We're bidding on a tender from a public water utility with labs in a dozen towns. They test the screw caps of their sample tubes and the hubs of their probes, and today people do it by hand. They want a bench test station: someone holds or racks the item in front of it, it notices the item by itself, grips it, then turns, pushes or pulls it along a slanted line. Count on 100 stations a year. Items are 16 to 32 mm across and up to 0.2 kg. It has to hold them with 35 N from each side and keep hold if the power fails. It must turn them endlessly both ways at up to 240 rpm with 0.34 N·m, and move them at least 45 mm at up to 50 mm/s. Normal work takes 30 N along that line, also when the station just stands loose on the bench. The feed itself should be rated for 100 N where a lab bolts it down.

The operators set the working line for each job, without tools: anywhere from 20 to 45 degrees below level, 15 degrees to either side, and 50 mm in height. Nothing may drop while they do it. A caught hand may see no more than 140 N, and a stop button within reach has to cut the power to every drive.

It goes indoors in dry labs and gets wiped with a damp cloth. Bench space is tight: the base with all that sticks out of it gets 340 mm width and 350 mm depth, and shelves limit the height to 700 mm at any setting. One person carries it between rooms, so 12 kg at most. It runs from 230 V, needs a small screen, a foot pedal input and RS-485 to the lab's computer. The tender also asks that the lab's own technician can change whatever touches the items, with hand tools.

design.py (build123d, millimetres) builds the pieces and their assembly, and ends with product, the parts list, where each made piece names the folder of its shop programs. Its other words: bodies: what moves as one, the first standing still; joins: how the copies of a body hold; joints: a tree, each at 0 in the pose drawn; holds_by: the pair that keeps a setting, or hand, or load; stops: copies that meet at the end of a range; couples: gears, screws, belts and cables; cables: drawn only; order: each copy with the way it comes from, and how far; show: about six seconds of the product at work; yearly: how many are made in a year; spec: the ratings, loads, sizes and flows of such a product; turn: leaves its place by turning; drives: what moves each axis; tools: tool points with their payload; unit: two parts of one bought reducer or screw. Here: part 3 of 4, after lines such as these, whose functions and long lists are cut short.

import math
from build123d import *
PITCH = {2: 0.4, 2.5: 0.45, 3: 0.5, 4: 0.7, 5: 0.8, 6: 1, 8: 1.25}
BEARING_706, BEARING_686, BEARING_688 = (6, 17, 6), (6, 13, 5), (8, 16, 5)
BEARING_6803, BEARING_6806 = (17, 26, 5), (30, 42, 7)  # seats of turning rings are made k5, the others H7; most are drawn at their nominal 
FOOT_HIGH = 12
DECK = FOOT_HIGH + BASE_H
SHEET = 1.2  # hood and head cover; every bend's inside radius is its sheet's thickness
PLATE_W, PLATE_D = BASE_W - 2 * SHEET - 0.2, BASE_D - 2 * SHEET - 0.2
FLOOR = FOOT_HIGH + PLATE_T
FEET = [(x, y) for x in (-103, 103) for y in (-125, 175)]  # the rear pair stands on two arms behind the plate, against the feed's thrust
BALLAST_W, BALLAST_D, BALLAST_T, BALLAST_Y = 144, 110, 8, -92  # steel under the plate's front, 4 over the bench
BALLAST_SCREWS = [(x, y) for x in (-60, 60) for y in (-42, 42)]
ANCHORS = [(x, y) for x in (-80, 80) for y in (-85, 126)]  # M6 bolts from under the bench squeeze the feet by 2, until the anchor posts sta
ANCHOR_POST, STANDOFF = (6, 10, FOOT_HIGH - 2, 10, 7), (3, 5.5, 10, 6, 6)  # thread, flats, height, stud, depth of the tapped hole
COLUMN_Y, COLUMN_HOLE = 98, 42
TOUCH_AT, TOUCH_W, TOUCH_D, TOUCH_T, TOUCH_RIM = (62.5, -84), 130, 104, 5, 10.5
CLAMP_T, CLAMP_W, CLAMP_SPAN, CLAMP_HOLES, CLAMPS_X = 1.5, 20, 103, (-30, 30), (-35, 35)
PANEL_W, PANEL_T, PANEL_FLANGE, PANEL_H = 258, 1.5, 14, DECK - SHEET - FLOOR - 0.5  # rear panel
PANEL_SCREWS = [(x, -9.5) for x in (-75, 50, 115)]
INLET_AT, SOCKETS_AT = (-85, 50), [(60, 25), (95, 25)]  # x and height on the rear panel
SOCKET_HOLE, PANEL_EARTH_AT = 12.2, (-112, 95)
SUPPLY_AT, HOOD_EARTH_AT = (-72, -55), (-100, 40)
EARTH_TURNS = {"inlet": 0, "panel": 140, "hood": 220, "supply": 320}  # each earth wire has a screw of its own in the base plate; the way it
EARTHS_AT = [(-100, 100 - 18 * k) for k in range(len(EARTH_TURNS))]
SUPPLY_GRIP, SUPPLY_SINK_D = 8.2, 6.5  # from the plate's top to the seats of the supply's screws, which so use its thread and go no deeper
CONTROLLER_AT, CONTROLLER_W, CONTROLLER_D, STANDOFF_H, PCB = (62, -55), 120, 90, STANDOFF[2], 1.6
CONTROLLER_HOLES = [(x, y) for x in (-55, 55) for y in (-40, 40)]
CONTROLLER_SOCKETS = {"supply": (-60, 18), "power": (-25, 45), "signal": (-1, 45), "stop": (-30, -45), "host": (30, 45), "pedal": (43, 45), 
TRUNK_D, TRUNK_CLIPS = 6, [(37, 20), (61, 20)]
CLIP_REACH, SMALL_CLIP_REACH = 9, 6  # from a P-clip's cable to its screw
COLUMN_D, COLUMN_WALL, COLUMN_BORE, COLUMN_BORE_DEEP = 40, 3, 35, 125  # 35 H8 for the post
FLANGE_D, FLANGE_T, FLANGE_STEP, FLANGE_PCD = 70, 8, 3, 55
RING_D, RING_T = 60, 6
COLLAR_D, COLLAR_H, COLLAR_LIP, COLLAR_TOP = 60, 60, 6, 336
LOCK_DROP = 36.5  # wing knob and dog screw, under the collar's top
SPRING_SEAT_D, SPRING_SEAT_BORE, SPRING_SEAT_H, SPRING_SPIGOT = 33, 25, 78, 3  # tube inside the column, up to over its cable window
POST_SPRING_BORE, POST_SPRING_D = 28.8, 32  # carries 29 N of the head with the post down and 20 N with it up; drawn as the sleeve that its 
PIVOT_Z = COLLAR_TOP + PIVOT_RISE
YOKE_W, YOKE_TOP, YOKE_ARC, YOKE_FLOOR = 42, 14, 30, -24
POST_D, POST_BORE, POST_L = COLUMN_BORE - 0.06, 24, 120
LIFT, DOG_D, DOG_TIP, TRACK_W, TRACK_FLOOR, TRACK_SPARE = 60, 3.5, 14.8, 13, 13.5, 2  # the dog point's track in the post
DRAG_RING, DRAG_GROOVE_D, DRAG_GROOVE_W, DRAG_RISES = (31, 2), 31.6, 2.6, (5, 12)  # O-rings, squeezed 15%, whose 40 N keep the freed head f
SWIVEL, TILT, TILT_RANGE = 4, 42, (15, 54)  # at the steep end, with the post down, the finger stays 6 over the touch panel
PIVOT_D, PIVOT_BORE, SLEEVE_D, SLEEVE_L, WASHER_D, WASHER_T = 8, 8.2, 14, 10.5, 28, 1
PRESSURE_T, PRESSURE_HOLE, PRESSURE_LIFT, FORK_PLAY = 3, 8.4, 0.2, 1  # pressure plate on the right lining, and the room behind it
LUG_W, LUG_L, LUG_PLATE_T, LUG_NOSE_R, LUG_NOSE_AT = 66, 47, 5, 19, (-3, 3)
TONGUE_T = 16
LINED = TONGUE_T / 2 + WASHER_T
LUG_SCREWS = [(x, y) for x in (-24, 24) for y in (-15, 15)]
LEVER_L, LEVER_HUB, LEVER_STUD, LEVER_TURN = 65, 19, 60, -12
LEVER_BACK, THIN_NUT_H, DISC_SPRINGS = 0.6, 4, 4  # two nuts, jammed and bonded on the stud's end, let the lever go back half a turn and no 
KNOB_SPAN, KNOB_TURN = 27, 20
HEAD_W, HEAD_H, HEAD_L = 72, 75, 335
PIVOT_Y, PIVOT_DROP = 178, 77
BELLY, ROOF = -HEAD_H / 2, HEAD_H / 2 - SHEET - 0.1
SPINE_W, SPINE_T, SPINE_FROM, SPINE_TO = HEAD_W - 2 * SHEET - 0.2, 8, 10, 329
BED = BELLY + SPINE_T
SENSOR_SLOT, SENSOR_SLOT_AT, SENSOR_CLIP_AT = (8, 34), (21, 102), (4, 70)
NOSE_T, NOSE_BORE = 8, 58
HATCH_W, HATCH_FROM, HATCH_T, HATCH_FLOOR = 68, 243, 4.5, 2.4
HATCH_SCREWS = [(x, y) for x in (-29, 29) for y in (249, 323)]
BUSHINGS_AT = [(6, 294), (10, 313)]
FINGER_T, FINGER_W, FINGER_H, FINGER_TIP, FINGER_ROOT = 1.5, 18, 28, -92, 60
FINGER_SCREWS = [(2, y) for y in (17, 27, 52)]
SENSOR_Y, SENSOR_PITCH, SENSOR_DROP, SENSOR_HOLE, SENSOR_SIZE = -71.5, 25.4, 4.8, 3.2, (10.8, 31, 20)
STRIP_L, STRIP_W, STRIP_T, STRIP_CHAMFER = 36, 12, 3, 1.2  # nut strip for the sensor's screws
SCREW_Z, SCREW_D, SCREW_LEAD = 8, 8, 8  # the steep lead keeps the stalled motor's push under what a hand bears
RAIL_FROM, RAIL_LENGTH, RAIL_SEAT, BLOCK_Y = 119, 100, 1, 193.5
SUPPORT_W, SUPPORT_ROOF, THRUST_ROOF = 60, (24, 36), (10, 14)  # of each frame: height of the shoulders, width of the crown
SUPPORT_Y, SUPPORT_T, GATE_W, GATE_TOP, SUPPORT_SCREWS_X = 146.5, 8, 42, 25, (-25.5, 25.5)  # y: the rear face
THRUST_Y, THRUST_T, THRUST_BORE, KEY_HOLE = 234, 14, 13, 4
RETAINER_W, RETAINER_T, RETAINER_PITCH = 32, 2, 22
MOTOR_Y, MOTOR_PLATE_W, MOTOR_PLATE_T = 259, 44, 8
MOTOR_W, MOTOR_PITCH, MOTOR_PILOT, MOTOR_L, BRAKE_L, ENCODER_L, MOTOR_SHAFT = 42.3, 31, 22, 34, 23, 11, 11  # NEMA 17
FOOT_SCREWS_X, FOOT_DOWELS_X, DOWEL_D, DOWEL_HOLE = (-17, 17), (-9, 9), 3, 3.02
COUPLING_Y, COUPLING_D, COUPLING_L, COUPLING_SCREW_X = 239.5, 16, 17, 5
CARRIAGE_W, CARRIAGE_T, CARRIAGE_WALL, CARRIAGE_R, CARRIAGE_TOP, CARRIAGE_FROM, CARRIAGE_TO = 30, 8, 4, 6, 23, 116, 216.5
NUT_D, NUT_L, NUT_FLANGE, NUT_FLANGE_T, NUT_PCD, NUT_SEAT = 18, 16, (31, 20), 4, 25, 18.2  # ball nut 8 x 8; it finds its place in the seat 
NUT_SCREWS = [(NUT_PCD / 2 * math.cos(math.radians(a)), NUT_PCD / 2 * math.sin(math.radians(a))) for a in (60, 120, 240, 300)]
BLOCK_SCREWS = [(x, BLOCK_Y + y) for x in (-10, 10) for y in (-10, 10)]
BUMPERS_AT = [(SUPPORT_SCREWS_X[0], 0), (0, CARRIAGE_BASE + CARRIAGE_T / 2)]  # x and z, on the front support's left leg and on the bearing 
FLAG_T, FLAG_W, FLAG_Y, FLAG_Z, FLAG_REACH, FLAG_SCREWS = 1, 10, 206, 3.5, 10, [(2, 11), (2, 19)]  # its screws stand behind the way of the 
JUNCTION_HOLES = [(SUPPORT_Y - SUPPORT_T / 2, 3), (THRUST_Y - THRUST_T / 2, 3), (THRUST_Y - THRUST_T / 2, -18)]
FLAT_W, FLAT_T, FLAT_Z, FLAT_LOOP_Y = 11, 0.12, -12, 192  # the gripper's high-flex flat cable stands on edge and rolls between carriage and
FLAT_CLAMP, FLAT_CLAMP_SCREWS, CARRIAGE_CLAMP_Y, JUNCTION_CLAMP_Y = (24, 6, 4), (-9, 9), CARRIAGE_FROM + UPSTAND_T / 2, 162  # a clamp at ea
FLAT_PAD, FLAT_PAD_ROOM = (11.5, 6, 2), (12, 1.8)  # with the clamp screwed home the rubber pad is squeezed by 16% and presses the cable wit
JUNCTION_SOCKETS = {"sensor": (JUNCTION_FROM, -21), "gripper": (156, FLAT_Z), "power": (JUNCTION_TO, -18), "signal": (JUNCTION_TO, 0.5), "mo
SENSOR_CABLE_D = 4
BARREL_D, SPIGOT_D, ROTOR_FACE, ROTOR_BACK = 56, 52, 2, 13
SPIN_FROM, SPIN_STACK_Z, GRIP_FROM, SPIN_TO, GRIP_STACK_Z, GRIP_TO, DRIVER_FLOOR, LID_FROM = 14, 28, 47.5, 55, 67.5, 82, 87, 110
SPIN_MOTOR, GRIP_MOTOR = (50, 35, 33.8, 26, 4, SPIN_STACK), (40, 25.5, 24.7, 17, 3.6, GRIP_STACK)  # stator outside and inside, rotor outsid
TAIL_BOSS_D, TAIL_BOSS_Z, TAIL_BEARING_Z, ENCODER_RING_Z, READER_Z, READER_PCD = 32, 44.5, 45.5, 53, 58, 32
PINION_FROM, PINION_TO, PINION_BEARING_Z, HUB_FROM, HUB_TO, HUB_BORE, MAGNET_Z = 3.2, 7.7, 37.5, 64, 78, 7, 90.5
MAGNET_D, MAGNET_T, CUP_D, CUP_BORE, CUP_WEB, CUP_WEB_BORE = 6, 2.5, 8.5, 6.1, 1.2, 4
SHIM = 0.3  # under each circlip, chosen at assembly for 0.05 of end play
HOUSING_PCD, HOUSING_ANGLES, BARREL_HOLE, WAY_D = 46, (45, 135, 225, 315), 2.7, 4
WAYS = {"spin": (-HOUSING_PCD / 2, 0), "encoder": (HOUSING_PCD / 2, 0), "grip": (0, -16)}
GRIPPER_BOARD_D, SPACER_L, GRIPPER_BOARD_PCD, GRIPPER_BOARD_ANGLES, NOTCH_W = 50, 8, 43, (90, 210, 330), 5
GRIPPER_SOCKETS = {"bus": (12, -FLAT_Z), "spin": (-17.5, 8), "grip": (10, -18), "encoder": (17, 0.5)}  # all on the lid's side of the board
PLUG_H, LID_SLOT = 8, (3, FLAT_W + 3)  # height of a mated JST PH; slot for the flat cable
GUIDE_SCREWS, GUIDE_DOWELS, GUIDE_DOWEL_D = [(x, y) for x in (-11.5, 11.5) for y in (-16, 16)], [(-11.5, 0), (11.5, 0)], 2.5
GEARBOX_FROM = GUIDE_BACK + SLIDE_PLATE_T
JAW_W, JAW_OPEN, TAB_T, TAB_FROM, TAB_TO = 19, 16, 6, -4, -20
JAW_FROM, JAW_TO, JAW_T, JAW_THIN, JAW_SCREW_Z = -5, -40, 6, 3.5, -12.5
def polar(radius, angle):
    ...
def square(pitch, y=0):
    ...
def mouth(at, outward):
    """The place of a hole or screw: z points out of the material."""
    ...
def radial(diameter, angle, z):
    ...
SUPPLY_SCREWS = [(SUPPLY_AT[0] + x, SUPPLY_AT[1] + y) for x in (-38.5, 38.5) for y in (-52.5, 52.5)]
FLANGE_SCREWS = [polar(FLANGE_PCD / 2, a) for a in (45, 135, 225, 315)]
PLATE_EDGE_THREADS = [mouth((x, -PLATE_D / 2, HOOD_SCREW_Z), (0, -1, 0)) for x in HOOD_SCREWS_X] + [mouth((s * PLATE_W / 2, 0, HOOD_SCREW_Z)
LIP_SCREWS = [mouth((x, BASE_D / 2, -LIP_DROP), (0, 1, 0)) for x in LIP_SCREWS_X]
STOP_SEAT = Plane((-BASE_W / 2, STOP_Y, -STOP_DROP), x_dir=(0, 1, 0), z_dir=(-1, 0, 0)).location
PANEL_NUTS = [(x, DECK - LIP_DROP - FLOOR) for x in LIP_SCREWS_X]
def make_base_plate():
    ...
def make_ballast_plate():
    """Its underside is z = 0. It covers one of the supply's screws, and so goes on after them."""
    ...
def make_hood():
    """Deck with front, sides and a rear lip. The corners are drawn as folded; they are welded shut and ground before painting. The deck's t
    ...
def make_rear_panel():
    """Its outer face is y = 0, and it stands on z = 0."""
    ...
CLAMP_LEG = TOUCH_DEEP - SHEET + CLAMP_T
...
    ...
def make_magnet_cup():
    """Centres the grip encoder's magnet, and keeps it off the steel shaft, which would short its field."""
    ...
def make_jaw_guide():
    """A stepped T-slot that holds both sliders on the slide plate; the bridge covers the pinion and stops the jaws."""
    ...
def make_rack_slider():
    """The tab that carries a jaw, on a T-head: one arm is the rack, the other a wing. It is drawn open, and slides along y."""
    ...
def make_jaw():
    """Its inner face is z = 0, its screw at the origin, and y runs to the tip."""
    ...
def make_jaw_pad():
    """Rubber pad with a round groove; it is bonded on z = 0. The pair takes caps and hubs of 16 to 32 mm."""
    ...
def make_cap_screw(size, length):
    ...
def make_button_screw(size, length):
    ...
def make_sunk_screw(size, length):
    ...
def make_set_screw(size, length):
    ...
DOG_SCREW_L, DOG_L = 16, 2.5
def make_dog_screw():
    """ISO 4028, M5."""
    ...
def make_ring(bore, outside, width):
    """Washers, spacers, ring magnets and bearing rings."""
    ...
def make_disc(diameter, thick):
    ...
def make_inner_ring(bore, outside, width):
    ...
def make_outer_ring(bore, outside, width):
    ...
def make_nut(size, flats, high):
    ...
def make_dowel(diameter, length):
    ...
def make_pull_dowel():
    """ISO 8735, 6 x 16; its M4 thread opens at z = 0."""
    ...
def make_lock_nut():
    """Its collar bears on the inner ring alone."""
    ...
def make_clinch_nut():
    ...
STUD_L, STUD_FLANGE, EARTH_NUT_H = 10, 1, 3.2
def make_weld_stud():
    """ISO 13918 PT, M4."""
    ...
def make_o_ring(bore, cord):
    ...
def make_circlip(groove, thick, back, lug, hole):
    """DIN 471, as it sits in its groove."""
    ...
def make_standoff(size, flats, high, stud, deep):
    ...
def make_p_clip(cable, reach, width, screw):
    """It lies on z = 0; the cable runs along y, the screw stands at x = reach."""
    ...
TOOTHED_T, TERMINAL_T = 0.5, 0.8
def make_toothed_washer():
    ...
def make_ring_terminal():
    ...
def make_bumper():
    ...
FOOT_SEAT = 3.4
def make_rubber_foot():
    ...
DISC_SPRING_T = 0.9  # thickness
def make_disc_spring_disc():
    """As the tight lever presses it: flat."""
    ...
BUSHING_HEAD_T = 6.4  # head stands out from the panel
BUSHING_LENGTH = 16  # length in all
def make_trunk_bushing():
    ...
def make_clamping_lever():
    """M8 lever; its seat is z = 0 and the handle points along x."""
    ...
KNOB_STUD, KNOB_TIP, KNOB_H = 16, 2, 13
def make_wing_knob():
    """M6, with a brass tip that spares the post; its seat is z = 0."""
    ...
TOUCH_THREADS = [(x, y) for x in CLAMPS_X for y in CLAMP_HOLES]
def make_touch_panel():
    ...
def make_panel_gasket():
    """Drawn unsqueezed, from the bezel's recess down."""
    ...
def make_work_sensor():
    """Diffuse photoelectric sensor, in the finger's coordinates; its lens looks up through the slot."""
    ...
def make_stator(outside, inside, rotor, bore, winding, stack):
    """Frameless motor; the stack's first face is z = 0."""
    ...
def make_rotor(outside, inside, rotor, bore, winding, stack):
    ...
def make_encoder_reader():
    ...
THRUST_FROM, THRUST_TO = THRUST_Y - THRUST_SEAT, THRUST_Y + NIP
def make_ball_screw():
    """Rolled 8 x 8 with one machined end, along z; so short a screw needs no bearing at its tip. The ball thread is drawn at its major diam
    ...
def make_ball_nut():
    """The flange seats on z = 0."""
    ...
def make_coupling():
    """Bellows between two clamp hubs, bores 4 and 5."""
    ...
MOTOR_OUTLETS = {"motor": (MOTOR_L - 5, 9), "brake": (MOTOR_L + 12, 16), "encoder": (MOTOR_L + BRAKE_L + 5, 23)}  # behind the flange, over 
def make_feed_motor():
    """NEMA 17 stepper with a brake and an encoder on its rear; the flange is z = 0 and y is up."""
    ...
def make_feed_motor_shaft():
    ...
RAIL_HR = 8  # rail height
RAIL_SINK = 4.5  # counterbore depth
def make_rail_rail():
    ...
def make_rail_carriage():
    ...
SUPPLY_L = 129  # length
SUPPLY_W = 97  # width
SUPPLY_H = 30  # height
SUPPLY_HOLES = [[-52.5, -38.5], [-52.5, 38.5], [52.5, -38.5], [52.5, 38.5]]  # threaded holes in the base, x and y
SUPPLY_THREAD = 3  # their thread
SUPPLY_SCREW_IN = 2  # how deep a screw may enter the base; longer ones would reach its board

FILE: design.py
SUPPLY_ENDS = 7  # screw terminals
SUPPLY_PITCH = 9.5  # terminals, centre to centre
SUPPLY_STEP = 17  # length of the terminals' end
SUPPLY_VENTS = [12, 10]  # ventilation holes along and across
SUPPLY_VENT_X = -8.5  # middle of the ventilation holes
SUPPLY_FAN = []  # fan diameter; none if it cools by itself


def make_supply_supply():
    edge = SUPPLY_L / 2 - SUPPLY_STEP  # the cover ends here, the terminals begin
    side = -SUPPLY_W / 2 + 3 + SUPPLY_ENDS * SUPPLY_PITCH / 2  # middle of the terminals
    low = Align.CENTER, Align.CENTER, Align.MIN
    with BuildPart() as supply:
        with Locations((-SUPPLY_STEP / 2, 0, 0)):
            Box(SUPPLY_L - SUPPLY_STEP, SUPPLY_W, SUPPLY_H, align=low)
        Box(SUPPLY_L, SUPPLY_W, 1.5, align=low)
        with Locations((edge + SUPPLY_STEP / 2 - 1, side, 0)):
            Box(SUPPLY_STEP - 2, SUPPLY_ENDS * SUPPLY_PITCH + 1.5, SUPPLY_H - 13, align=low)
        with Locations(*[(edge + SUPPLY_STEP / 2 - 1, side + (k - SUPPLY_ENDS / 2) * SUPPLY_PITCH, 0) for k in range(SUPPLY_ENDS + 1)]):
            Box(SUPPLY_STEP - 2, 1.5, SUPPLY_H - 5, align=low)
        with Locations(*[(edge + SUPPLY_STEP / 2, side + (k + 0.5 - SUPPLY_ENDS / 2) * SUPPLY_PITCH, SUPPLY_H - 13) for k in range(SUPPLY_ENDS)]):
            Cylinder(SUPPLY_PITCH * 0.35, 2.5, align=low)  # terminal screws
        with Locations(*[(edge + SUPPLY_STEP / 2, side + (k + 0.5 - SUPPLY_ENDS / 2) * SUPPLY_PITCH, SUPPLY_H - 10.5) for k in range(SUPPLY_ENDS)]):
            Box(SUPPLY_PITCH * 0.6, 1, 1.6, mode=Mode.SUBTRACT)
        with Locations(Location((edge, SUPPLY_W / 2 - 5, SUPPLY_H / 2), (0, 90, 0))):
            Cylinder(2.5, 4, align=low)  # trims the output voltage
        with Locations((SUPPLY_VENT_X, 0, SUPPLY_H)):
            with GridLocations(8, 8, *SUPPLY_VENTS):
                Cylinder(2.5, 2, mode=Mode.SUBTRACT)
        for fan in SUPPLY_FAN:
            with BuildSketch(Plane.XY.offset(SUPPLY_H)):
                with Locations((-SUPPLY_L / 2 + fan / 2 + 8, 0)):
                    for r in (1, 0.78, 0.56):
                        Circle(r * fan / 2)
                        Circle(r * fan / 2 - 4, mode=Mode.SUBTRACT)
                    Rectangle(fan, 3, mode=Mode.SUBTRACT)
                    Rectangle(3, fan, mode=Mode.SUBTRACT)
            extrude(amount=-1, mode=Mode.SUBTRACT)
        with Locations(*[(x, y, 0) for x, y in SUPPLY_HOLES]):
            Cylinder(SUPPLY_THREAD / 2, SUPPLY_SCREW_IN + 1, align=low, mode=Mode.SUBTRACT)  # the threads go through the base
    return supply.part


def make_supply_terminal_cover():
    edge = SUPPLY_L / 2 - SUPPLY_STEP
    with BuildPart() as cover:
        with Locations((edge + 0.3, -SUPPLY_W / 2 + 3 + SUPPLY_ENDS * SUPPLY_PITCH / 2, SUPPLY_H - 0.5)):
            Box(SUPPLY_STEP - 0.3, SUPPLY_ENDS * SUPPLY_PITCH + 1.5, 1.2, align=(Align.MIN, Align.CENTER, Align.MAX))
        with Locations((SUPPLY_L / 2, -SUPPLY_W / 2 + 3 + SUPPLY_ENDS * SUPPLY_PITCH / 2, SUPPLY_H - 0.5)):
            Box(1.2, SUPPLY_ENDS * SUPPLY_PITCH + 1.5, 7, align=(Align.MAX, Align.CENTER, Align.MAX))
    return cover.part


# IEC C14 inlet with switch and fuse
INLET_W = 50  # overall width
INLET_H = 51.5  # overall height
INLET_CORE = 31  # width of the flange without its screw lugs
INLET_T = 3  # flange thickness
INLET_CUT_W = 27.5  # cut-out width
INLET_CUT_H = 47.5  # cut-out height
INLET_CUT_R = 2  # largest corner radius of the cut-out
INLET_SCREWS = [-20, 20]  # screws from the middle, along x; none if it snaps in
INLET_SCREW = 3.4  # screw hole, countersunk for M3
INLET_CLIPS = []  # sides with a snap, -1 and 1; none if it is screwed
INLET_PANEL = 5  # panel thickness (snap-in: exact, screwed: the most)
INLET_INLET_Y = -13.5  # middle of the inlet from the middle of the cut-out
INLET_FUSE_Y = [0.3]  # middle of the fuse drawer; none without a fuse
INLET_SWITCH_Y = 14  # middle of the switch
INLET_TILT = 9  # the rocker's tilt to either side
INLET_BEHIND = 24  # depth of the body behind the panel's outside
INLET_TAB = 4.8  # tab width, 0.8 thick
INLET_TAB_L = 8  # tab length


def make_inlet_inlet():
    floor = INLET_T - 16.5  # the pins stand on it
    with BuildPart() as inlet:
        with BuildSketch():
            RectangleRounded(INLET_CORE, INLET_H, 2)
            for x in INLET_SCREWS:
                with Locations((x, 0)):
                    Circle(INLET_W / 2 - abs(x))
            make_hull()
        extrude(amount=INLET_T)
        with BuildSketch():
            RectangleRounded(INLET_CUT_W - 0.4, INLET_CUT_H - 0.4, INLET_CUT_R + 0.3)
        extrude(amount=-INLET_BEHIND)
        with BuildSketch(Plane.XY.offset(INLET_T)):
            with Locations((0, INLET_INLET_Y)):
                Polygon((-12.3, -8.3), (12.3, -8.3), (12.3, 3.3), (7.3, 8.3), (-7.3, 8.3), (-12.3, 3.3), align=None)
        extrude(amount=-16.5, mode=Mode.SUBTRACT)
        with Locations((-7, INLET_INLET_Y - 2, floor - 0.5), (7, INLET_INLET_Y - 2, floor - 0.5), (0, INLET_INLET_Y + 2, floor - 0.5)):
            Box(2, 4, 15.5, align=(Align.CENTER, Align.CENTER, Align.MIN))
        with Locations((-7, INLET_INLET_Y - 2, -INLET_BEHIND), (7, INLET_INLET_Y - 2, -INLET_BEHIND), (0, INLET_INLET_Y + 2, -INLET_BEHIND), *[(x, INLET_SWITCH_Y + y, -INLET_BEHIND) for x in (-4, 4) for y in (-3.5, 3.5)]):
            Box(0.8, INLET_TAB, 2 * INLET_TAB_L)
        with Locations((0, INLET_SWITCH_Y, INLET_T)):
            Box(19.2, 13, 18, mode=Mode.SUBTRACT)  # the rocker's well
        for x in INLET_SCREWS:
            with Locations((x, 0, INLET_T)):
                CounterSinkHole(INLET_SCREW / 2, 3.2)
        for side in INLET_CLIPS:  # snaps that spring out behind the panel
            with BuildSketch(Plane.XZ):
                Polygon((side * (INLET_CUT_W / 2 - 0.5), -INLET_PANEL - 0.1), (side * (INLET_CUT_W / 2 + 1), -INLET_PANEL - 0.1), (side * (INLET_CUT_W / 2 - 0.5), -INLET_PANEL - 7), align=None)
            extrude(amount=4, both=True)
        for y in INLET_FUSE_Y:
            with BuildSketch(Plane.XY.offset(INLET_T)):
                with Locations((0, y)):
                    Rectangle(24, 8)
                    Rectangle(23, 7, mode=Mode.SUBTRACT)
                with Locations((0, y - 3)):
                    Rectangle(7, 2)  # notch to pull the drawer out
            extrude(amount=-1.5, mode=Mode.SUBTRACT)
    return inlet.part


def make_inlet_rocker():
    with BuildPart() as rocker:
        with BuildSketch(Plane.XZ):
            Polygon((-8.8, 3.2), (0, 1.8), (8.8, 3.2), (8.2, -3), (-8.2, -3), align=None)
        extrude(amount=6.3, both=True)
    return rocker.part.moved(Location((0, INLET_SWITCH_Y, INLET_T - 1), (0, -INLET_TILT, 0)))


# Stop button, 22 mm
STOP_D = 22  # threaded body in the hole
STOP_COLLAR = 29.5  # collar diameter
STOP_COLLAR_H = 11  # collar height
STOP_HEAD = 30  # mushroom head diameter
STOP_HEAD_H = 19  # head height
STOP_RISE = 39  # head's top above the panel, without a key
STOP_TRAVEL = 5  # travel to the latch
STOP_KEY_D = 0  # lock barrel in the head, 0 for twist release
STOP_PANEL = 2  # panel thickness that it is drawn for
STOP_MAX_PANEL = 5  # thickest panel
STOP_NUT = 29  # fixing ring diameter
STOP_NUT_H = 6  # fixing ring height
STOP_DEEP = 47  # depth behind the panel's front, without solder tabs
STOP_BLOCK_W = 10  # width of one contact block
STOP_BLOCK_L = 38  # length of the contact blocks
STOP_BLOCKS = 2  # contact blocks side by side
STOP_SCREW = 5.5  # head of a terminal screw, turned from behind (0: solder tabs)
STOP_TERM_W = 0  # solder tab's width (0: screw terminals)
STOP_TERM_T = 0  # solder tab's thickness
STOP_TERM_L = 0  # solder tab's length


def make_stop_body():
    with BuildPart() as body:
        Cylinder(STOP_COLLAR / 2, STOP_COLLAR_H, align=(Align.CENTER, Align.CENTER, Align.MIN))
        fillet(body.edges().group_by(Axis.Z)[-1], 1.2)
        Cylinder(STOP_D / 2, STOP_MAX_PANEL + STOP_NUT_H + 2, rotation=(180, 0, 0), align=(Align.CENTER, Align.CENTER, Align.MIN))
        with Locations((0, 0, STOP_COLLAR_H)):
            Cylinder(0.41 * STOP_D + 0.15, 2 * STOP_TRAVEL + 2, mode=Mode.SUBTRACT)  # the head's stem slides here
    return body.part

def make_stop_head():
    with BuildPart() as head:
        with Locations((0, 0, STOP_RISE - STOP_HEAD_H / 2)):
            Cylinder(STOP_HEAD / 2, STOP_HEAD_H)
        fillet(head.edges().group_by(Axis.Z)[-1], 0.5 * STOP_HEAD_H)
        fillet(head.edges().group_by(Axis.Z)[0], 1.5)
        with Locations((0, 0, STOP_COLLAR_H - 0.8)):
            Cylinder(0.41 * STOP_D, STOP_RISE - STOP_COLLAR_H - 2, align=(Align.CENTER, Align.CENTER, Align.MIN))
        if STOP_KEY_D:
            with Locations((0, 0, STOP_RISE - 1)):
                Cylinder(STOP_KEY_D / 2, 5, align=(Align.CENTER, Align.CENTER, Align.MIN))
            with Locations((0, 0, STOP_RISE + 4)):
                Box(2, 0.55 * STOP_KEY_D, 6, mode=Mode.SUBTRACT)  # keyway
        else:
            with BuildSketch(Plane.XY.offset(STOP_RISE)):  # arrows that show the way to turn
                for a in (0, 120, 240):
                    SlotArc(CenterArc((0, 0), 0.19 * STOP_HEAD, a, 60), 0.035 * STOP_HEAD)
                    with Locations(Location((0.19 * STOP_HEAD * math.cos(math.radians(a)), 0.19 * STOP_HEAD * math.sin(math.radians(a)), 0), (0, 0, a + 30))):
                        RegularPolygon(0.07 * STOP_HEAD, 3)
            extrude(amount=-0.7, mode=Mode.SUBTRACT)
    return head.part


def make_stop_nut():
    with BuildPart() as nut:
        with Locations((0, 0, -STOP_PANEL - STOP_NUT_H / 2)):
            Cylinder(STOP_NUT / 2, STOP_NUT_H)
            with PolarLocations(STOP_NUT / 2, 12):
                Cylinder(0.05 * STOP_NUT, STOP_NUT_H, mode=Mode.SUBTRACT)
            Cylinder(STOP_D / 2, STOP_NUT_H, mode=Mode.SUBTRACT)
    return nut.part


def make_stop_contacts():
    top = -STOP_MAX_PANEL - STOP_NUT_H - 2
    with BuildPart() as contacts:
        with Locations((0, 0, top - 3)):
            Box(STOP_COLLAR, STOP_COLLAR, 6)  # coupling on the body's end
        fillet(contacts.edges().filter_by(Axis.Z), 2)
        with Locations((0, 0, (top - 6 - STOP_DEEP) / 2)):
            with GridLocations(STOP_BLOCK_W, 0, STOP_BLOCKS, 1):
                Box(STOP_BLOCK_W - 0.3, STOP_BLOCK_L, STOP_DEEP + top - 6)
        if STOP_SCREW:
            with GridLocations(STOP_BLOCK_W, STOP_BLOCK_L, STOP_BLOCKS, 2):
                with Locations((0, 0, 8 - STOP_DEEP)):
                    Box(4.5, 12, 4.5, mode=Mode.SUBTRACT)  # the wire goes in at the block's end
            with GridLocations(STOP_BLOCK_W, STOP_BLOCK_L - 10, STOP_BLOCKS, 2):
                with Locations((0, 0, -STOP_DEEP)):
                    Cylinder(STOP_SCREW / 2 + 0.5, 6, mode=Mode.SUBTRACT)
                with Locations((0, 0, 2.2 - STOP_DEEP)):
                    Cylinder(STOP_SCREW / 2, 2.4)  # terminal screw, sunk
                with Locations((0, 0, 1 - STOP_DEEP)):
                    Box(STOP_SCREW, 1, 1.6, mode=Mode.SUBTRACT)
        else:
            with Locations((0, 0, -STOP_DEEP - STOP_TERM_L / 2)):
                with GridLocations(STOP_BLOCK_W, STOP_BLOCK_L - 1.6 * STOP_TERM_W, STOP_BLOCKS, 2):
                    Box(STOP_TERM_W, STOP_TERM_T, STOP_TERM_L)
    return contacts.part


# GX12 panel socket
SOCKET_RING = 4  # pins on the circle
SOCKET_MID = 0  # pins in the middle, 0 or 1
SOCKET_PC = 5.4  # pins' circle
SOCKET_PIND = 1  # pin diameter
SOCKET_THREAD = 12  # thread, pitch 1 mm
SOCKET_FRONT = 9.5  # from the panel's back to the front end
SOCKET_FLANGE = 15  # flange diameter
SOCKET_FT = 2  # flange thickness
SOCKET_REAR = 12  # diameter behind the flange
SOCKET_BACK = 6.5  # from the panel's back to the insert's end
SOCKET_CUP = 3.5  # length of the solder cups
SOCKET_L = 19.5  # length overall
SOCKET_INSIDE = 9.6  # bore for the plug
SOCKET_NUT = 14  # nut across flats
SOCKET_NUTT = 2  # nut thickness


def make_socket_shell():
    with BuildPart() as shell:
        with BuildSketch(Plane.XY.offset(-SOCKET_BACK)):
            Circle(SOCKET_REAR / 2)
        extrude(amount=SOCKET_BACK)
        with BuildSketch(Plane.XY.offset(-SOCKET_FT)):
            Circle(SOCKET_FLANGE / 2)
        extrude(amount=SOCKET_FT)
        with BuildSketch():
            Circle(SOCKET_THREAD / 2)
        extrude(amount=SOCKET_FRONT)
        chamfer(shell.faces().sort_by(Axis.Z)[-1].edges(), 0.4)
        Cylinder(SOCKET_INSIDE / 2, 3 * SOCKET_L, mode=Mode.SUBTRACT)
        with Locations((0, SOCKET_INSIDE / 2, 0)):  # the slot for the plug's key
            Box(2.2, 1.2, SOCKET_FRONT + 1, align=(Align.CENTER, Align.CENTER, Align.MIN), mode=Mode.SUBTRACT)
    return shell.part


def make_socket_insert():
    with BuildPart() as insert:
        with Locations((0, 0, -SOCKET_BACK)):
            Cylinder(SOCKET_INSIDE / 2 - 0.03, SOCKET_BACK + 1, align=(Align.CENTER, Align.CENTER, Align.MIN))
        with PolarLocations(SOCKET_PC / 2, SOCKET_RING, start_angle=90 + 180 / SOCKET_RING):
            Cylinder(SOCKET_PIND / 2 + 0.03, 3 * SOCKET_L, mode=Mode.SUBTRACT)
        if SOCKET_MID:
            Cylinder(SOCKET_PIND / 2 + 0.03, 3 * SOCKET_L, mode=Mode.SUBTRACT)
    return insert.part


def make_socket_pins():
    with BuildPart() as pins:
        with BuildSketch(Plane.XY.offset(-SOCKET_BACK - SOCKET_CUP)) as ends:
            with PolarLocations(SOCKET_PC / 2, SOCKET_RING, start_angle=90 + 180 / SOCKET_RING):
                Circle(SOCKET_PIND / 2)
            if SOCKET_MID:
                Circle(SOCKET_PIND / 2)
        extrude(amount=SOCKET_L - 2)
        chamfer(pins.faces().group_by(Axis.Z)[-1].edges(), 0.2 * SOCKET_PIND)
        with BuildSketch(Plane.XY.offset(-SOCKET_BACK - SOCKET_CUP)):  # hollow ends for the solder
            with PolarLocations(SOCKET_PC / 2, SOCKET_RING, start_angle=90 + 180 / SOCKET_RING):
                Circle(0.32 * SOCKET_PIND)
            if SOCKET_MID:
                Circle(0.32 * SOCKET_PIND)
        extrude(amount=SOCKET_CUP - 0.5, mode=Mode.SUBTRACT)
    return pins.part


def make_socket_nut():
    with BuildPart() as nut:
        with BuildSketch(Plane.XY.offset(2)):
            RegularPolygon(SOCKET_NUT / 2, 6, major_radius=False)
            Circle(SOCKET_THREAD / 2 + 0.04, mode=Mode.SUBTRACT)
        extrude(amount=SOCKET_NUTT)
    return nut.part


# ---------------------------------------------------------------- where the pieces stand

UP, DOWN = (0, 0, 1), (0, 0, -1)
YOKE = Pos(0, COLUMN_Y, PIVOT_Z) * Rot(0, 0, SWIVEL)
LUG = YOKE * Rot(TILT, 0, 0)
HEAD = LUG * Pos(0, -PIVOT_Y, PIVOT_DROP)
GRIPPER = HEAD * Rot(-90, 0, 0)  # z along the tool axis, to the tail
SCREW = HEAD * Pos(0, 0, SCREW_Z) * Rot(-90, 0, 0)
SPINE = HEAD * Pos(0, 0, BELLY)
COLLAR = Pos(0, COLUMN_Y, COLLAR_TOP - COLLAR_H)
PANEL = Pos(0, PLATE_D / 2, FLOOR)
TOUCH = Pos(*TOUCH_AT, DECK)
SUPPLY = Pos(*SUPPLY_AT, FLOOR) * Rot(0, 0, 90)
CONTROLLER = Pos(*CONTROLLER_AT, FLOOR + STANDOFF_H)
RAIL = HEAD * Pos(0, RAIL_FROM + RAIL_LENGTH / 2, BED - RAIL_SEAT) * Rot(0, 0, 90)
JUNCTION = HEAD * Plane((SUPPORT_W / 2 + PCB, 0, 0), x_dir=(0, -1, 0), z_dir=(-1, 0, 0)).location
SLIDERS = [GRIPPER * Rot(0, 0, 180), GRIPPER]
JAWS = [slider * Plane((0, JAW_OPEN + TAB_T, JAW_SCREW_Z), x_dir=(1, 0, 0), z_dir=(0, 1, 0)).location for slider in SLIDERS]
FLAT_CLAMPS = [HEAD * Plane((x, y, FLAT_Z), x_dir=UP, z_dir=(side, 0, 0)).location for x, y, side in ((CARRIAGE_W / 2, CARRIAGE_CLAMP_Y, 1), (SUPPORT_W / 2, JUNCTION_CLAMP_Y, -1))]
SENSOR_CLIP = SPINE * Pos(*SENSOR_CLIP_AT) * Rot(0, 180, 0)
STRIP = SPINE * Plane((FINGER_W / 2 - FINGER_T - STRIP_T, SENSOR_Y, -SENSOR_DROP), x_dir=(0, 1, 0), z_dir=(1, 0, 0)).location
SLEEVE_FROM = LINED + PRESSURE_T
LEVER_SEAT = SLEEVE_FROM + SLEEVE_L + DISC_SPRINGS * DISC_SPRING_T
LEVER_STOP = YOKE * mouth((-YOKE_W / 2 - LEVER_BACK, 0, 0), (-1, 0, 0))
STOP_BUTTON = Pos(0, 0, DECK) * STOP_SEAT
GEARBOX = GRIPPER * Pos(0, 0, GEARBOX_FROM)
GRIPPER_BOARD_Z = DRIVER_FLOOR + SPACER_L


def across(y):
    """A cross plate with its rear face at y."""
    return HEAD * Pos(0, y, 0) * Rot(90, 0, 0)


def on_panel(x, z, inside=0):
    return PANEL * Plane((x, -inside, z), x_dir=(-1, 0, 0), z_dir=(0, 1, 0)).location


def lifted(z):
    return Pos(0, 0, z)


def inside_panel(x, z):
    return on_panel(x, z, PANEL_T) * Rot(0, 180, 0)


# The earth points, each with one ring terminal and a toothed washer on top of it: the screws in the base plate, and the studs of rear panel and hood, where it lies between two nuts
PLATE_EARTHS, WELD_STUDS = [Pos(*at, FLOOR) for at in EARTHS_AT], [inside_panel(*PANEL_EARTH_AT), Pos(*HOOD_EARTH_AT, DECK - SHEET) * Rot(180, 0, 0)]
EARTH_TERMINALS = {**{name: seat * lifted(TOOTHED_T) * Rot(0, 0, turn) for seat, (name, turn) in zip(PLATE_EARTHS, EARTH_TURNS.items())},
                   **{name: stud * lifted(STUD_FLANGE + EARTH_NUT_H) * Rot(0, 0, turn) for name, stud, turn in zip(("panel stud", "hood stud"), WELD_STUDS, (270, 90))}}
EARTH_TOPS = [terminal * lifted(TERMINAL_T) for terminal in EARTH_TERMINALS.values()]
EARTH_NUTS = [stud * lifted(STUD_FLANGE) for stud in WELD_STUDS] + [top * lifted(TOOTHED_T) for top in EARTH_TOPS[len(PLATE_EARTHS):]]


def point(frame, *at):
    return [round(c, 3) for c in (frame * Pos(*at)).position]


def way(frame, *along):
    return [round(c, 5) for c in ((frame * Pos(*along)).position - frame.position).normalized()]


# ---------------------------------------------------------------- the product

def made(name, material, finish):
    return {name: {"folder": name.lower().replace(" ", "_"), "material": material, "finish": finish}}


def unit(name, material, finish, grams, **more):
    return {"bought": name, "material": material, "finish": finish, "grams": grams, **more}


def thread(male, size, start, end, pitch=None):
    return {"male": male, "d": size, "pitch": pitch or PITCH[size], "from": list(start), "to": list(end)}


def standoff_threads(size, flats, high, stud, deep):
    return [thread(True, size, (0, 0, 0), (0, 0, -stud)), thread(False, size, (0, 0, high), (0, 0, high - deep))]


def copies(name, last, first=1):
    return [f"{name}-{k}" for k in range(first, last + 1)]


def one(*names):
    return [f"{name}-1" for name in names]


def put(names, direction=None, travel=30, **more):
    step = {"put": [names] if isinstance(names, str) else names, **more}
    return {**step, "from": list(direction), "travel": travel} if direction else step


def group(name, *steps):
    return {"group": name, "steps": list(steps)}


def run(body, frame, *stops):
    """Stops of a cable in one frame: x, y, z and the direction there."""
    return [[body, point(frame, *stop[:3]), way(frame, *stop[3:])] for stop in stops]


def lead(diameter, finish, *runs):
    return {"d": diameter, "finish": finish, "through": [stop for part in runs for stop in part]}


WORLD = Location()
NOSE, TAIL, OVER, UNDER, RIGHT, LEFT = (way(HEAD, *v) for v in ((0, -1, 0), (0, 1, 0), UP, DOWN, (1, 0, 0), (-1, 0, 0)))
FRONT, REAR = (0, -1, 0), (0, 1, 0)
ALU, STAINLESS = "aluminium 6061-T6", "stainless steel 304"
WHITE, BLACK_ALU = "#f2f2f0 paint", "black anodised"
STEPPER = "NEMA 17 stepper motor 42 x 34, shaft 5 x 11, 0.26 N m, 1.3 A, with 24 V 4 W spring brake 0.3 N m and 1000 line encoder"
BALL_SCREW = "ball screw and nut 8 x 8, thread 91 long, 2.2 kN"
PROFILE_RAIL = "profile rail and carriage miniature 12, long, 100 long, 3.72 kN"
SPIN_NAME = "frameless torque motor 50 x 14, bore 26, 0.42 N m, 24 V winding with thermistor, 1.2 A, 2 A peak"
GRIP_NAME = "frameless torque motor 40 x 8, bore 17, 0.1 N m, 24 V winding, 0.8 A, 2 A peak"
GEARBOX_NAME = "planetary gearbox 22 mm, two stages, 16:1, 0.6 N m, 0.9 N m peak, shaft 4 with flat, sun with 3 mm flatted bore"
SPIN_ENCODER = "hollow-shaft magnetic encoder, bore 12, absolute 14 bit, 3.3 V"
INLET_NAME = "IEC appliance inlet with switch and fuse T2A, C14, 10 A, screwed"
STOP_NAME = "emergency stop button 22 mm, 30 mm head, twist release, 2 NC"
SOCKET_NAME = "GX aviation connector, 12 mm panel socket, 4 pins, 125 V, 5 A"
SUPPLY_NAME = "enclosed power supply 24 V 108 W, 4.5 A, 129 x 97 x 30"
STANDARD = {
    "Foot screw": "ISO4762 M5x12", "Ballast screw": "ISO10642 M5x16", "Clamp screw": "ISO7380 M4x8", "Panel screw": "ISO7380 M4x8", "Inlet screw": "ISO10642 M3x8", "Inlet nut": "ISO4032 M3",
    "Supply screw": "ISO7380 M3x10", "Earth screw": "ISO4762 M4x10", "Earth nut": "ISO4032 M4",
    "Lip screw": "ISO7380 M3x6", "Clinch nut": "CLINCH M3", "Controller screw": "ISO7380 M3x6", "Trunk clip screw": "ISO7380 M3x8",
    "Column screw": "ISO4762 M6x16", "Ring screw": "ISO4026 M3x8", "Drag ring": "ORING 31x2", "Lug screw": "ISO4762 M5x12", "Lever nut": "ISO4032 M8", "Lever thin nut": "ISO4035 M8",
    "Rail screw": "ISO4762 M3x10", "Support screw": "ISO10642 M3x16", "Frame screw": "ISO10642 M4x16", "Frame dowel": "ISO2338 3x12", "Bumper": "FOOT 6x2",
    "Ball nut screw": "ISO7380 M3x12", "Retainer screw": "ISO7380 M3x8", "Motor screw": "ISO4762 M3x12", "Carriage screw": "ISO4762 M3x8",
    "Flag screw": "ISO7380 M2.5x5", "Small clip screw": "ISO7380 M2.5x6", "Flat clamp screw": "ISO7380 M2.5x8", "Flat clamp nut": "ISO4032 M2.5",
    "Junction screw": "ISO7380 M2.5x6", "Nose screw": "ISO4762 M2.5x12", "Tail screw": "ISO7380 M3x12",
    "Hatch screw": "ISO10642 M3x10", "Finger screw": "ISO7380 M4x8", "Lid screw": "ISO10642 M4x12", "Mount screw": "ISO4762 M3x12", "Barrel screw": "ISO10642 M2.5x6", "Housing screw": "ISO4762 M3x10",
    "Gripper board screw": "ISO4762 M2.5x14", "Reader screw": "ISO4762 M2x5", "Guide screw": "ISO4762 M2.5x6", "Jaw dowel": "ISO2338 2.5x8",
    "Guide dowel": "ISO2338 2.5x6", "Gearbox screw": "ISO10642 M2.5x5", "Rim screw": "ISO4762 M2.5x12",
    **{f"{name} bearing {ring}": f"BEARING {size}" for name, size in (("Tail", 6803), ("Pinion", 688), ("Shaft", 686)) for ring in ("inner", "outer")},
}


def bearing(name):
    return one(f"{name} bearing inner", f"{name} bearing outer")


def socket_at(name):
    x, y = CONTROLLER_SOCKETS[name]
    return CONTROLLER_AT[0] + x, CONTROLLER_AT[1] + y, FLOOR + STANDOFF_H + PCB + 2.5


def junction_at(name):
    return SUPPORT_W / 2 - 2.5, *JUNCTION_SOCKETS[name]


def outlet(name):
    behind, z = MOTOR_OUTLETS[name]
    return MOTOR_W / 2 + 4.5, MOTOR_Y + behind - 3, z


def terminal(k):
    """Mouth of the supply's k-th screw terminal."""
    return point(SUPPLY, SUPPLY_L / 2 - 2, 3 - SUPPLY_W / 2 + (k + 0.5) * SUPPLY_PITCH, SUPPLY_H - 14)


def earth(name, outward):
    """End of a wire in a ring terminal."""
    return run("base", EARTH_TERMINALS[name], (17, 0, 2.2, outward, 0, 0))


def wires(name, cores, *stops):
    """Single wires side by side inside the gripper: from the stops along their way, through the board's notch, and in an arch down into their plug."""
    notch, socket, top = Vector(WAYS[name]), Vector(GRIPPER_SOCKETS[name]), GRIPPER_BOARD_Z + PCB + PLUG_H
    crown, over = (notch + socket) / 2, socket - notch
    stops = [*stops, *[(*WAYS[name], z, *UP) for z in (DRIVER_FLOOR - 2, top - 1)], (crown.X, crown.Y, LID_FROM - 1.5, over.X, over.Y, 0), (socket.X, socket.Y, top - 1, *DOWN)]
    return [lead(diameter, f"{colour} rubber", run("carriage", GRIPPER * Pos(*spot), *stops)) for diameter, colour, spot in cores]


def trunk(name, clip, side, bushing, sag, inside):
    """From the controller through a loop that pays out the post's lift, the column and the post, then under the head to the junction board."""
    x, (gx, gy) = 3.5 * side, bushing
    return lead(TRUNK_D, "black rubber",
                run("base", WORLD, (*socket_at(name), 0, 1, 0), *[(clip[0], clip[1] + y, FLOOR + TRUNK_D / 2 + 1, 0, 1, 0) for y in (-5, 5)], (clip[0] - 3, 60, 68, -0.2, 0, 1), (0.65 * clip[0], 18, 114, -0.3, -1, 0),
                    (0.35 * clip[0] + x, -26, 82, -0.3, 0, -1), (x + 4, 16, 50, -0.2, 1, 0), (x, 72, 62, 0, 1, 0.4), (x, COLUMN_Y, 104, 0, 0, 1)),
                run("yoke", YOKE, (x, 0, POST_END, 0, 0, 1), (x, 2, -55, 0, 0.05, 1), (x, 7.3, YOKE_FLOOR, 0, 0.45, 0.9), (x, 19.5, -5, 0, 0.3, 0.95)),
                run("head", HEAD, (x - 2, PIVOT_Y + 32, 3 - PIVOT_DROP, -0.1, 0.8, 0.6), (x - 2, PIVOT_Y + 66, BELLY - sag + 3, 0.05, 1, 0), (gx - 2, gy - 21, BELLY - sag, 0.15, 1, 0),
                    *[(gx, gy, BELLY - HATCH_T + z, *UP) for z in (-BUSHING_HEAD_T, BUSHING_LENGTH - BUSHING_HEAD_T)], *inside, (*junction_at(name), 0, -1, 0)))


INLET_TABS = on_panel(*INLET_AT) * lifted(-INLET_BEHIND - INLET_TAB_L + 2)
STOP_TERMINALS = STOP_BUTTON * lifted(-STOP_DEEP)
PHASES = [(1.3, colour, polar(0.9, 120 * k)) for k, colour in enumerate(("red", "yellow", "blue"))]  # diameter, colour, place in the bundle
THERMISTOR = [(0.6, "white", polar(1.4, angle)) for angle in (60, 300)]
ENCODER_CORES = [(0.8, colour, polar(0.6, 90 * k)) for k, colour in enumerate(("red", "black", "white", "green"))]
FLAT_FIXED_X = (SUPPORT_W - FLAT_T) / 2
FLAT_BEND = (FLAT_FIXED_X - FLAT_X) / 2
MAINS_CORES, EARTH_CORE = (("#6b3a1e rubber", 1, 6), ("blue rubber", -1, 5)), "#7fb000 rubber"  # colour, side of the inlet, terminal of the supply

if __name__ == "__main__":
    foot, clamp, slider, jaw, pad = make_rubber_foot(), make_panel_clamp(), make_rack_slider(), make_jaw(), make_jaw_pad()
    assembly = Compound(children=[
        lifted(FOOT_HIGH) * make_base_plate(),  # Base plate-1
        *[Pos(x, y, FOOT_HIGH) * foot for x, y in FEET],  # Rubber foot
        *[mouth((x, y, FOOT_HIGH - FOOT_SEAT), DOWN) * make_cap_screw(5, 12) for x, y in FEET],  # Foot screw
        *[mouth((x, y, FOOT_HIGH), DOWN) * make_standoff(*ANCHOR_POST) for x, y in ANCHORS],  # Anchor post
        Pos(0, BALLAST_Y, FOOT_HIGH - BALLAST_T) * make_ballast_plate(),  # Ballast plate-1
        *[mouth((x, BALLAST_Y + y, FOOT_HIGH - BALLAST_T), DOWN) * make_sunk_screw(5, 16) for x, y in BALLAST_SCREWS],  # Ballast screw
        lifted(DECK) * make_hood(),  # Hood-1
        *[lifted(FOOT_HIGH) * place * lifted(SHEET + 0.1) * make_button_screw(3, 8) for place in PLATE_EDGE_THREADS],  # Hood screw
        *[lifted(DECK) * place * make_button_screw(3, 6) for place in LIP_SCREWS],  # Lip screw
        TOUCH * make_touch_panel(),  # Touch panel-1
        TOUCH * make_panel_gasket(),  # Panel gasket-1
        *[TOUCH * Pos(x, 0, -SHEET - CLAMP_LEG) * clamp for x in CLAMPS_X],  # Panel clamp
        *[TOUCH * mouth((x, y, -SHEET - CLAMP_LEG), DOWN) * make_button_screw(4, 8) for x, y in TOUCH_THREADS],  # Clamp screw
        PANEL * make_rear_panel(),  # Rear panel-1
        *[inside_panel(*at) * make_clinch_nut() for at in PANEL_NUTS],  # Clinch nut
        *[PANEL * Pos(x, y, PANEL_T) * make_button_screw(4, 8) for x, y in PANEL_SCREWS],  # Panel screw
        on_panel(*INLET_AT) * make_inlet_inlet(),  # Mains inlet-1
        on_panel(*INLET_AT) * make_inlet_rocker(),  # Mains rocker-1
        *[on_panel(*INLET_AT) * Pos(x, 0, INLET_T + 0.16) * make_sunk_screw(3, 8) for x in INLET_SCREWS],  # Inlet screw
        *[on_panel(*INLET_AT) * mouth((x, 0, -PANEL_T), DOWN) * make_nut(3, 5.5, 2.4) for x in INLET_SCREWS],  # Inlet nut
        STOP_BUTTON * make_stop_body(),  # Stop button body-1
        STOP_BUTTON * make_stop_head(),  # Stop button head-1
        STOP_BUTTON * lifted(STOP_PANEL - SHEET) * make_stop_nut(),  # Stop button nut-1
        STOP_BUTTON * make_stop_contacts(),  # Stop button contacts-1
        *[on_panel(*at, PANEL_T) * make_socket_shell() for at in SOCKETS_AT],  # Socket shell
        *[on_panel(*at, PANEL_T) * make_socket_insert() for at in SOCKETS_AT],  # Socket insert
        *[on_panel(*at, PANEL_T) * make_socket_pins() for at in SOCKETS_AT],  # Socket pins
        *[on_panel(*at, 2) * make_socket_nut() for at in SOCKETS_AT],  # Socket nut
        SUPPLY * make_supply_supply(),  # Power supply-1
        SUPPLY * make_supply_terminal_cover(),  # Terminal cover-1
        *[mouth((x, y, FLOOR - SUPPLY_GRIP), DOWN) * make_button_screw(3, 10) for x, y in SUPPLY_SCREWS],  # Supply screw
        *[place * make_toothed_washer() for place in PLATE_EARTHS + EARTH_TOPS],  # Toothed washer
        *[place * make_ring_terminal() for place in EARTH_TERMINALS.values()],  # Earth terminal
        *[place * lifted(TOOTHED_T) * make_cap_screw(4, 10) for place in EARTH_TOPS[:len(PLATE_EARTHS)]],  # Earth screw
        *[place * make_weld_stud() for place in WELD_STUDS],  # Earth stud
        *[place * make_nut(4, 7, EARTH_NUT_H) for place in EARTH_NUTS],  # Earth nut
        *[CONTROLLER * Pos(x, y, -STANDOFF_H) * make_standoff(*STANDOFF) for x, y in CONTROLLER_HOLES],  # Standoff
        CONTROLLER * make_controller_board(),  # Controller board-1
        *[CONTROLLER * Pos(x, y, PCB) * make_button_screw(3, 6) for x, y in CONTROLLER_HOLES],  # Controller screw
        *[Pos(x, y, FLOOR) * make_p_clip(TRUNK_D, CLIP_REACH, 9, 3) for x, y in TRUNK_CLIPS],  # Trunk clip
        *[Pos(x + CLIP_REACH, y, FLOOR + 1.5) * make_button_screw(3, 8) for x, y in TRUNK_CLIPS],  # Trunk clip screw
        Pos(0, COLUMN_Y, FLOOR) * make_spring_seat(),  # Spring seat-1
        Pos(0, COLUMN_Y, FLOOR + SPRING_SEAT_H) * make_ring(POST_SPRING_BORE, POST_SPRING_D, PIVOT_Z + POST_END - FLOOR - SPRING_SEAT_H),  # Post spring-1
        Pos(0, COLUMN_Y, FLOOR) * make_column_foot(),  # Column foot-1
        Pos(0, COLUMN_Y, FLOOR + FLANGE_STEP) * make_column(),  # Column-1
        *[Pos(x, COLUMN_Y + y, FLOOR + FLANGE_T) * make_cap_screw(6, 16) for x, y in FLANGE_SCREWS],  # Column screw
        Pos(0, COLUMN_Y, DECK) * make_foot_ring(),  # Foot ring-1
        Pos(0, COLUMN_Y, DECK) * radial(COLUMN_D + 2 * 8, 90, RING_T / 2) * make_set_screw(3, 8),  # Ring screw-1
        COLLAR * make_collar(),  # Collar-1
        COLLAR * radial(2 * (DOG_TIP + DOG_SCREW_L), 270, COLLAR_H - LOCK_DROP) * make_dog_screw(),  # Dog screw-1
        COLLAR * Pos(POST_D / 2 + KNOB_STUD, 0, COLLAR_H - LOCK_DROP) * Rot(0, 90, KNOB_TURN) * make_wing_knob(),  # Wing knob-1
        YOKE * make_yoke(),  # Yoke-1
        *[YOKE * lifted(POST_END + rise + DRAG_GROOVE_W / 2) * make_o_ring(*DRAG_RING) for rise in DRAG_RISES],  # Drag ring
        *[LUG * mouth((s * TONGUE_T / 2, 0, 0), (s, 0, 0)) * make_ring(8.4, WASHER_D, WASHER_T) for s in (-1, 1)],  # Friction washer
        YOKE * Plane.YZ.offset(LINED).location * make_pressure_plate(),  # Pressure plate-1
        YOKE * mouth((SLEEVE_FROM, 0, 0), (1, 0, 0)) * make_pressure_sleeve(),  # Pressure sleeve-1
        *[YOKE * mouth((LEVER_SEAT - k * DISC_SPRING_T, 0, 0), (s, 0, 0)) * make_disc_spring_disc() for k in range(DISC_SPRINGS - 1, 0, -2) for s in (-1, 1)],  # Disc spring
        YOKE * Pos(LEVER_SEAT, 0, 0) * Rot(0, 90, LEVER_TURN) * make_clamping_lever(),  # Clamping lever-1
        LEVER_STOP * make_nut(PIVOT_D, 13, THIN_NUT_H),  # Lever thin nut-1
        LEVER_STOP * lifted(THIN_NUT_H) * make_nut(PIVOT_D, 13, 6.8),  # Lever nut-1
        YOKE * mouth((1.5 - YOKE_W / 2, *STOP_PIN_AT), (1, 0, 0)) * make_pull_dowel(),  # Stop pin-1
        LUG * make_tilt_lug(),  # Tilt lug-1
        *[LUG * mouth((x, y, LUG_TOP - LUG_PLATE_T), DOWN) * make_cap_screw(5, 12) for x, y in LUG_SCREWS],  # Lug screw
        SPINE * make_spine(),  # Spine-1
        RAIL * make_rail_rail(),  # Rail-1
        *[HEAD * Pos(x, y, BED - RAIL_SEAT + RAIL_HR - RAIL_SINK) * make_cap_screw(3, 10) for x, y in RAIL_SCREWS],  # Rail screw
        RAIL * Pos(BLOCK_Y - RAIL_FROM - RAIL_LENGTH / 2, 0, 0) * make_rail_carriage(),  # Rail block-1
        across(SUPPORT_Y) * make_front_support(),  # Front support-1
        *[SPINE * mouth((x, y, 0), DOWN) * make_sunk_screw(3, 16) for x, y in SUPPORT_SCREWS],  # Support screw
        across(THRUST_Y) * make_bearing_block(),  # Bearing block-1
        across(MOTOR_Y) * make_motor_plate(),  # Motor plate-1
        *[SPINE * mouth((x, y, 0), DOWN) * make_sunk_screw(4, 16) for x, y in FOOT_SCREWS],  # Frame screw
        *[SPINE * Pos(x, y, 2) * make_dowel(DOWEL_D, 12) for x, y in FOOT_DOWELS],  # Frame dowel
        *[HEAD * mouth((x, y, z), (0, s, 0)) * make_bumper() for y, (x, z), s in zip((SUPPORT_Y, THRUST_Y - THRUST_T), BUMPERS_AT, (-1, 1))],  # Bumper
        SCREW * make_ball_screw(),  # Ball screw-1
        SCREW * lifted(HOLDER_TO) * make_ball_nut(),  # Ball nut-1
        *[SCREW * Pos(x, y, HOLDER_TO + NUT_FLANGE_T) * make_button_screw(3, 12) for x, y in NUT_SCREWS],  # Ball nut screw
        *[SCREW * lifted(THRUST_FROM + k * BEARING_706[2]) * make_inner_ring(*BEARING_706) for k in (0, 1)],  # Thrust bearing inner
        *[SCREW * lifted(THRUST_FROM + k * BEARING_706[2]) * make_outer_ring(*BEARING_706) for k in (0, 1)],  # Thrust bearing outer
        SCREW * lifted(THRUST_TO) * make_lock_nut(),  # Lock nut-1
        SCREW * lifted(THRUST_TO) * make_bearing_retainer(),  # Bearing retainer-1

        *[SCREW * Pos(x, y, THRUST_TO + RETAINER_T) * make_button_screw(3, 8) for x, y in square(RETAINER_PITCH)],  # Retainer screw
        SCREW * lifted(COUPLING_Y) * make_coupling(),  # Coupling-1
        across(MOTOR_Y) * Pos(0, SCREW_Z) * make_feed_motor(),  # Feed motor-1
        across(MOTOR_Y) * Pos(0, SCREW_Z) * make_feed_motor_shaft(),  # Feed motor shaft-1
        *[across(MOTOR_Y) * Pos(x, y, MOTOR_PLATE_T) * make_cap_screw(3, 12) for x, y in square(MOTOR_PITCH, SCREW_Z)],  # Motor screw
        HEAD * make_carriage(),  # Carriage-1
        *[HEAD * Pos(x, y, CARRIAGE_DECK - BLOCK_SINK) * make_cap_screw(3, 8) for x, y in BLOCK_SCREWS],  # Carriage screw
        HEAD * Pos(CARRIAGE_W / 2, FLAG_Y, 0) * make_flag(),  # Flag-1
        *[HEAD * place * lifted(FLAG_T) * make_button_screw(2.5, 5) for place in FLAG_THREADS],  # Flag screw
        SENSOR_CLIP * make_p_clip(SENSOR_CABLE_D, SMALL_CLIP_REACH, 6, 2.5),  # Small clip-1
        SENSOR_CLIP * Pos(SMALL_CLIP_REACH, 0, 1.5) * make_button_screw(2.5, 6),  # Small clip screw-1
        *[place * make_flat_clamp() for place in FLAT_CLAMPS],  # Flat clamp
        *[place * mouth((0, 0, FLAT_PAD_ROOM[1]), DOWN) * make_flat_pad() for place in FLAT_CLAMPS],  # Flat pad
        *[place * Pos(x, 0, FLAT_CLAMP[2]) * make_button_screw(2.5, 8) for place in FLAT_CLAMPS for x in FLAT_CLAMP_SCREWS],  # Flat clamp screw
        *[FLAT_CLAMPS[1] * mouth((x, 0, -PCB), DOWN) * make_nut(2.5, 5, 2) for x in FLAT_CLAMP_SCREWS],  # Flat clamp nut
        JUNCTION * make_junction_board(),  # Junction board-1
        *[JUNCTION * mouth((-y, z, 0), DOWN) * make_button_screw(2.5, 6) for y, z in JUNCTION_HOLES],  # Junction screw
        across(SPINE_FROM) * make_nose_ring(),  # Nose ring-1
        *[across(SPINE_FROM) * Pos(x, y, NOSE_T - NOSE_SINK) * make_cap_screw(2.5, 12) for x, y in NOSE_SCREWS],  # Nose screw
        across(HEAD_L) * make_tail_plate(),  # Tail plate-1
        *[across(HEAD_L) * mouth((x, y, 0), DOWN) * make_button_screw(3, 12) for x, y in TAIL_SCREWS],  # Tail screw
        SPINE * lifted(-HATCH_T) * make_hatch(),  # Hatch-1
        *[SPINE * mouth((x, y, -HATCH_T), DOWN) * make_sunk_screw(3, 10) for x, y in HATCH_SCREWS],  # Hatch screw
        *[SPINE * Pos(x, y, -HATCH_T) * Rot(180, 0, 0) * make_trunk_bushing() for x, y in BUSHINGS_AT],  # Strain relief
        HEAD * make_head_cover(),  # Head cover-1
        *[HEAD * place * make_button_screw(2.5, 6) for place in COVER_SCREWS],  # Cover screw
        SPINE * make_finger(),  # Finger-1
        *[SPINE * mouth((x, y, -FINGER_T), DOWN) * make_button_screw(4, 8) for x, y in FINGER_SCREWS],  # Finger screw
        STRIP * make_nut_strip(),  # Nut strip-1
        SPINE * make_work_sensor(),  # Work sensor-1
        *[STRIP * mouth((x, y, -SENSOR_SIZE[0]), DOWN) * make_button_screw(3, 14) for x, y in STRIP_THREADS],  # Sensor screw
        GRIPPER * make_gripper_lid(),  # Gripper lid-1
        *[GRIPPER * place * make_sunk_screw(4, 12) for place in LID_HOLES],  # Lid screw
        GRIPPER * make_driver_housing(),  # Driver housing-1
        GRIPPER * make_grip_housing(),  # Grip housing-1
        GRIPPER * make_spin_housing(),  # Spin housing-1
        *[GRIPPER * radial(BARREL_D, a, SPIN_SCREWS_Z) * make_sunk_screw(2.5, 6) for a in HOUSING_ANGLES],  # Barrel screw
        *[GRIPPER * mouth((x, y, MOUNT_FROM), DOWN) * make_cap_screw(3, 12) for x, y in MOUNT_SCREWS],  # Mount screw
        *[GRIPPER * Pos(x, y, DRIVER_FLOOR) * make_cap_screw(3, 10) for x, y in HOUSING_SCREWS],  # Housing screw
        *[GRIPPER * Pos(x, y, DRIVER_FLOOR) * make_ring(2.7, 4.5, SPACER_L) for x, y in GRIPPER_BOARD_HOLES],  # Board spacer
        GRIPPER * lifted(GRIPPER_BOARD_Z) * make_gripper_board(),  # Gripper board-1
        *[GRIPPER * Pos(x, y, GRIPPER_BOARD_Z + PCB) * make_cap_screw(2.5, 14) for x, y in GRIPPER_BOARD_HOLES],  # Gripper board screw
        GRIPPER * lifted(SPIN_STACK_Z) * make_stator(*SPIN_MOTOR),  # Spin stator-1
        GRIPPER * lifted(SPIN_ROTOR_Z) * make_rotor(*SPIN_MOTOR),  # Spin rotor-1
        GRIPPER * lifted(GRIP_STACK_Z) * make_stator(*GRIP_MOTOR),  # Grip stator-1
        GRIPPER * lifted(GRIP_ROTOR_Z) * make_rotor(*GRIP_MOTOR),  # Grip rotor-1
        GRIPPER * make_spindle(),  # Spindle-1
        GRIPPER * lifted(SPIN_FROM) * make_inner_ring(*BEARING_6806),  # Spindle bearing inner-1
        GRIPPER * lifted(SPIN_FROM) * make_outer_ring(*BEARING_6806),  # Spindle bearing outer-1
        GRIPPER * lifted(TAIL_BEARING_Z) * make_inner_ring(*BEARING_6803),  # Tail bearing inner-1
        GRIPPER * lifted(TAIL_BEARING_Z) * make_outer_ring(*BEARING_6803),  # Tail bearing outer-1
        GRIPPER * lifted(TAIL_CLIP_Z - SHIM) * make_ring(17.1, 20, SHIM),  # Spindle shim-1
        GRIPPER * lifted(TAIL_CLIP_Z) * make_circlip(16.2, 1, 2.3, 3.8, 1.7),  # Spindle circlip-1
        GRIPPER * lifted(ENCODER_RING_Z) * make_ring(12, 19, 4),  # Spin encoder ring-1
        GRIPPER * lifted(READER_Z) * make_encoder_reader(),  # Spin encoder reader-1
        *[GRIPPER * Pos(x, y, READER_Z + PCB) * make_cap_screw(2, 5) for x, y in READER_SCREWS],  # Reader screw
        GRIPPER * make_pinion_shaft(),  # Pinion shaft-1
        GRIPPER * make_rotor_hub(),  # Rotor hub-1
        GRIPPER * lifted(PINION_BEARING_Z) * make_inner_ring(*BEARING_688),  # Pinion bearing inner-1
        GRIPPER * lifted(PINION_BEARING_Z) * make_outer_ring(*BEARING_688),  # Pinion bearing outer-1
        GRIPPER * lifted(SHAFT_BEARING_Z) * make_inner_ring(*BEARING_686),  # Shaft bearing inner-1
        GRIPPER * lifted(SHAFT_BEARING_Z) * make_outer_ring(*BEARING_686),  # Shaft bearing outer-1
        GRIPPER * lifted(DRIVER_FLOOR) * make_ring(6.1, 8, SHIM),  # Shaft shim-1
        GRIPPER * lifted(SHAFT_CLIP_Z) * make_circlip(5.7, 0.7, 1.3, 2.7, 1.2),  # Small circlip-1
        GRIPPER * make_magnet_cup(),  # Magnet cup-1
        GRIPPER * lifted(MAGNET_Z) * make_disc(MAGNET_D, MAGNET_T),  # Grip encoder magnet-1
        GRIPPER * make_jaw_guide(),  # Jaw guide-1
        *[GRIPPER * Pos(x, y, GEARBOX_FROM - 6.2) * make_dowel(GUIDE_DOWEL_D, 6) for x, y in GUIDE_DOWELS],  # Guide dowel
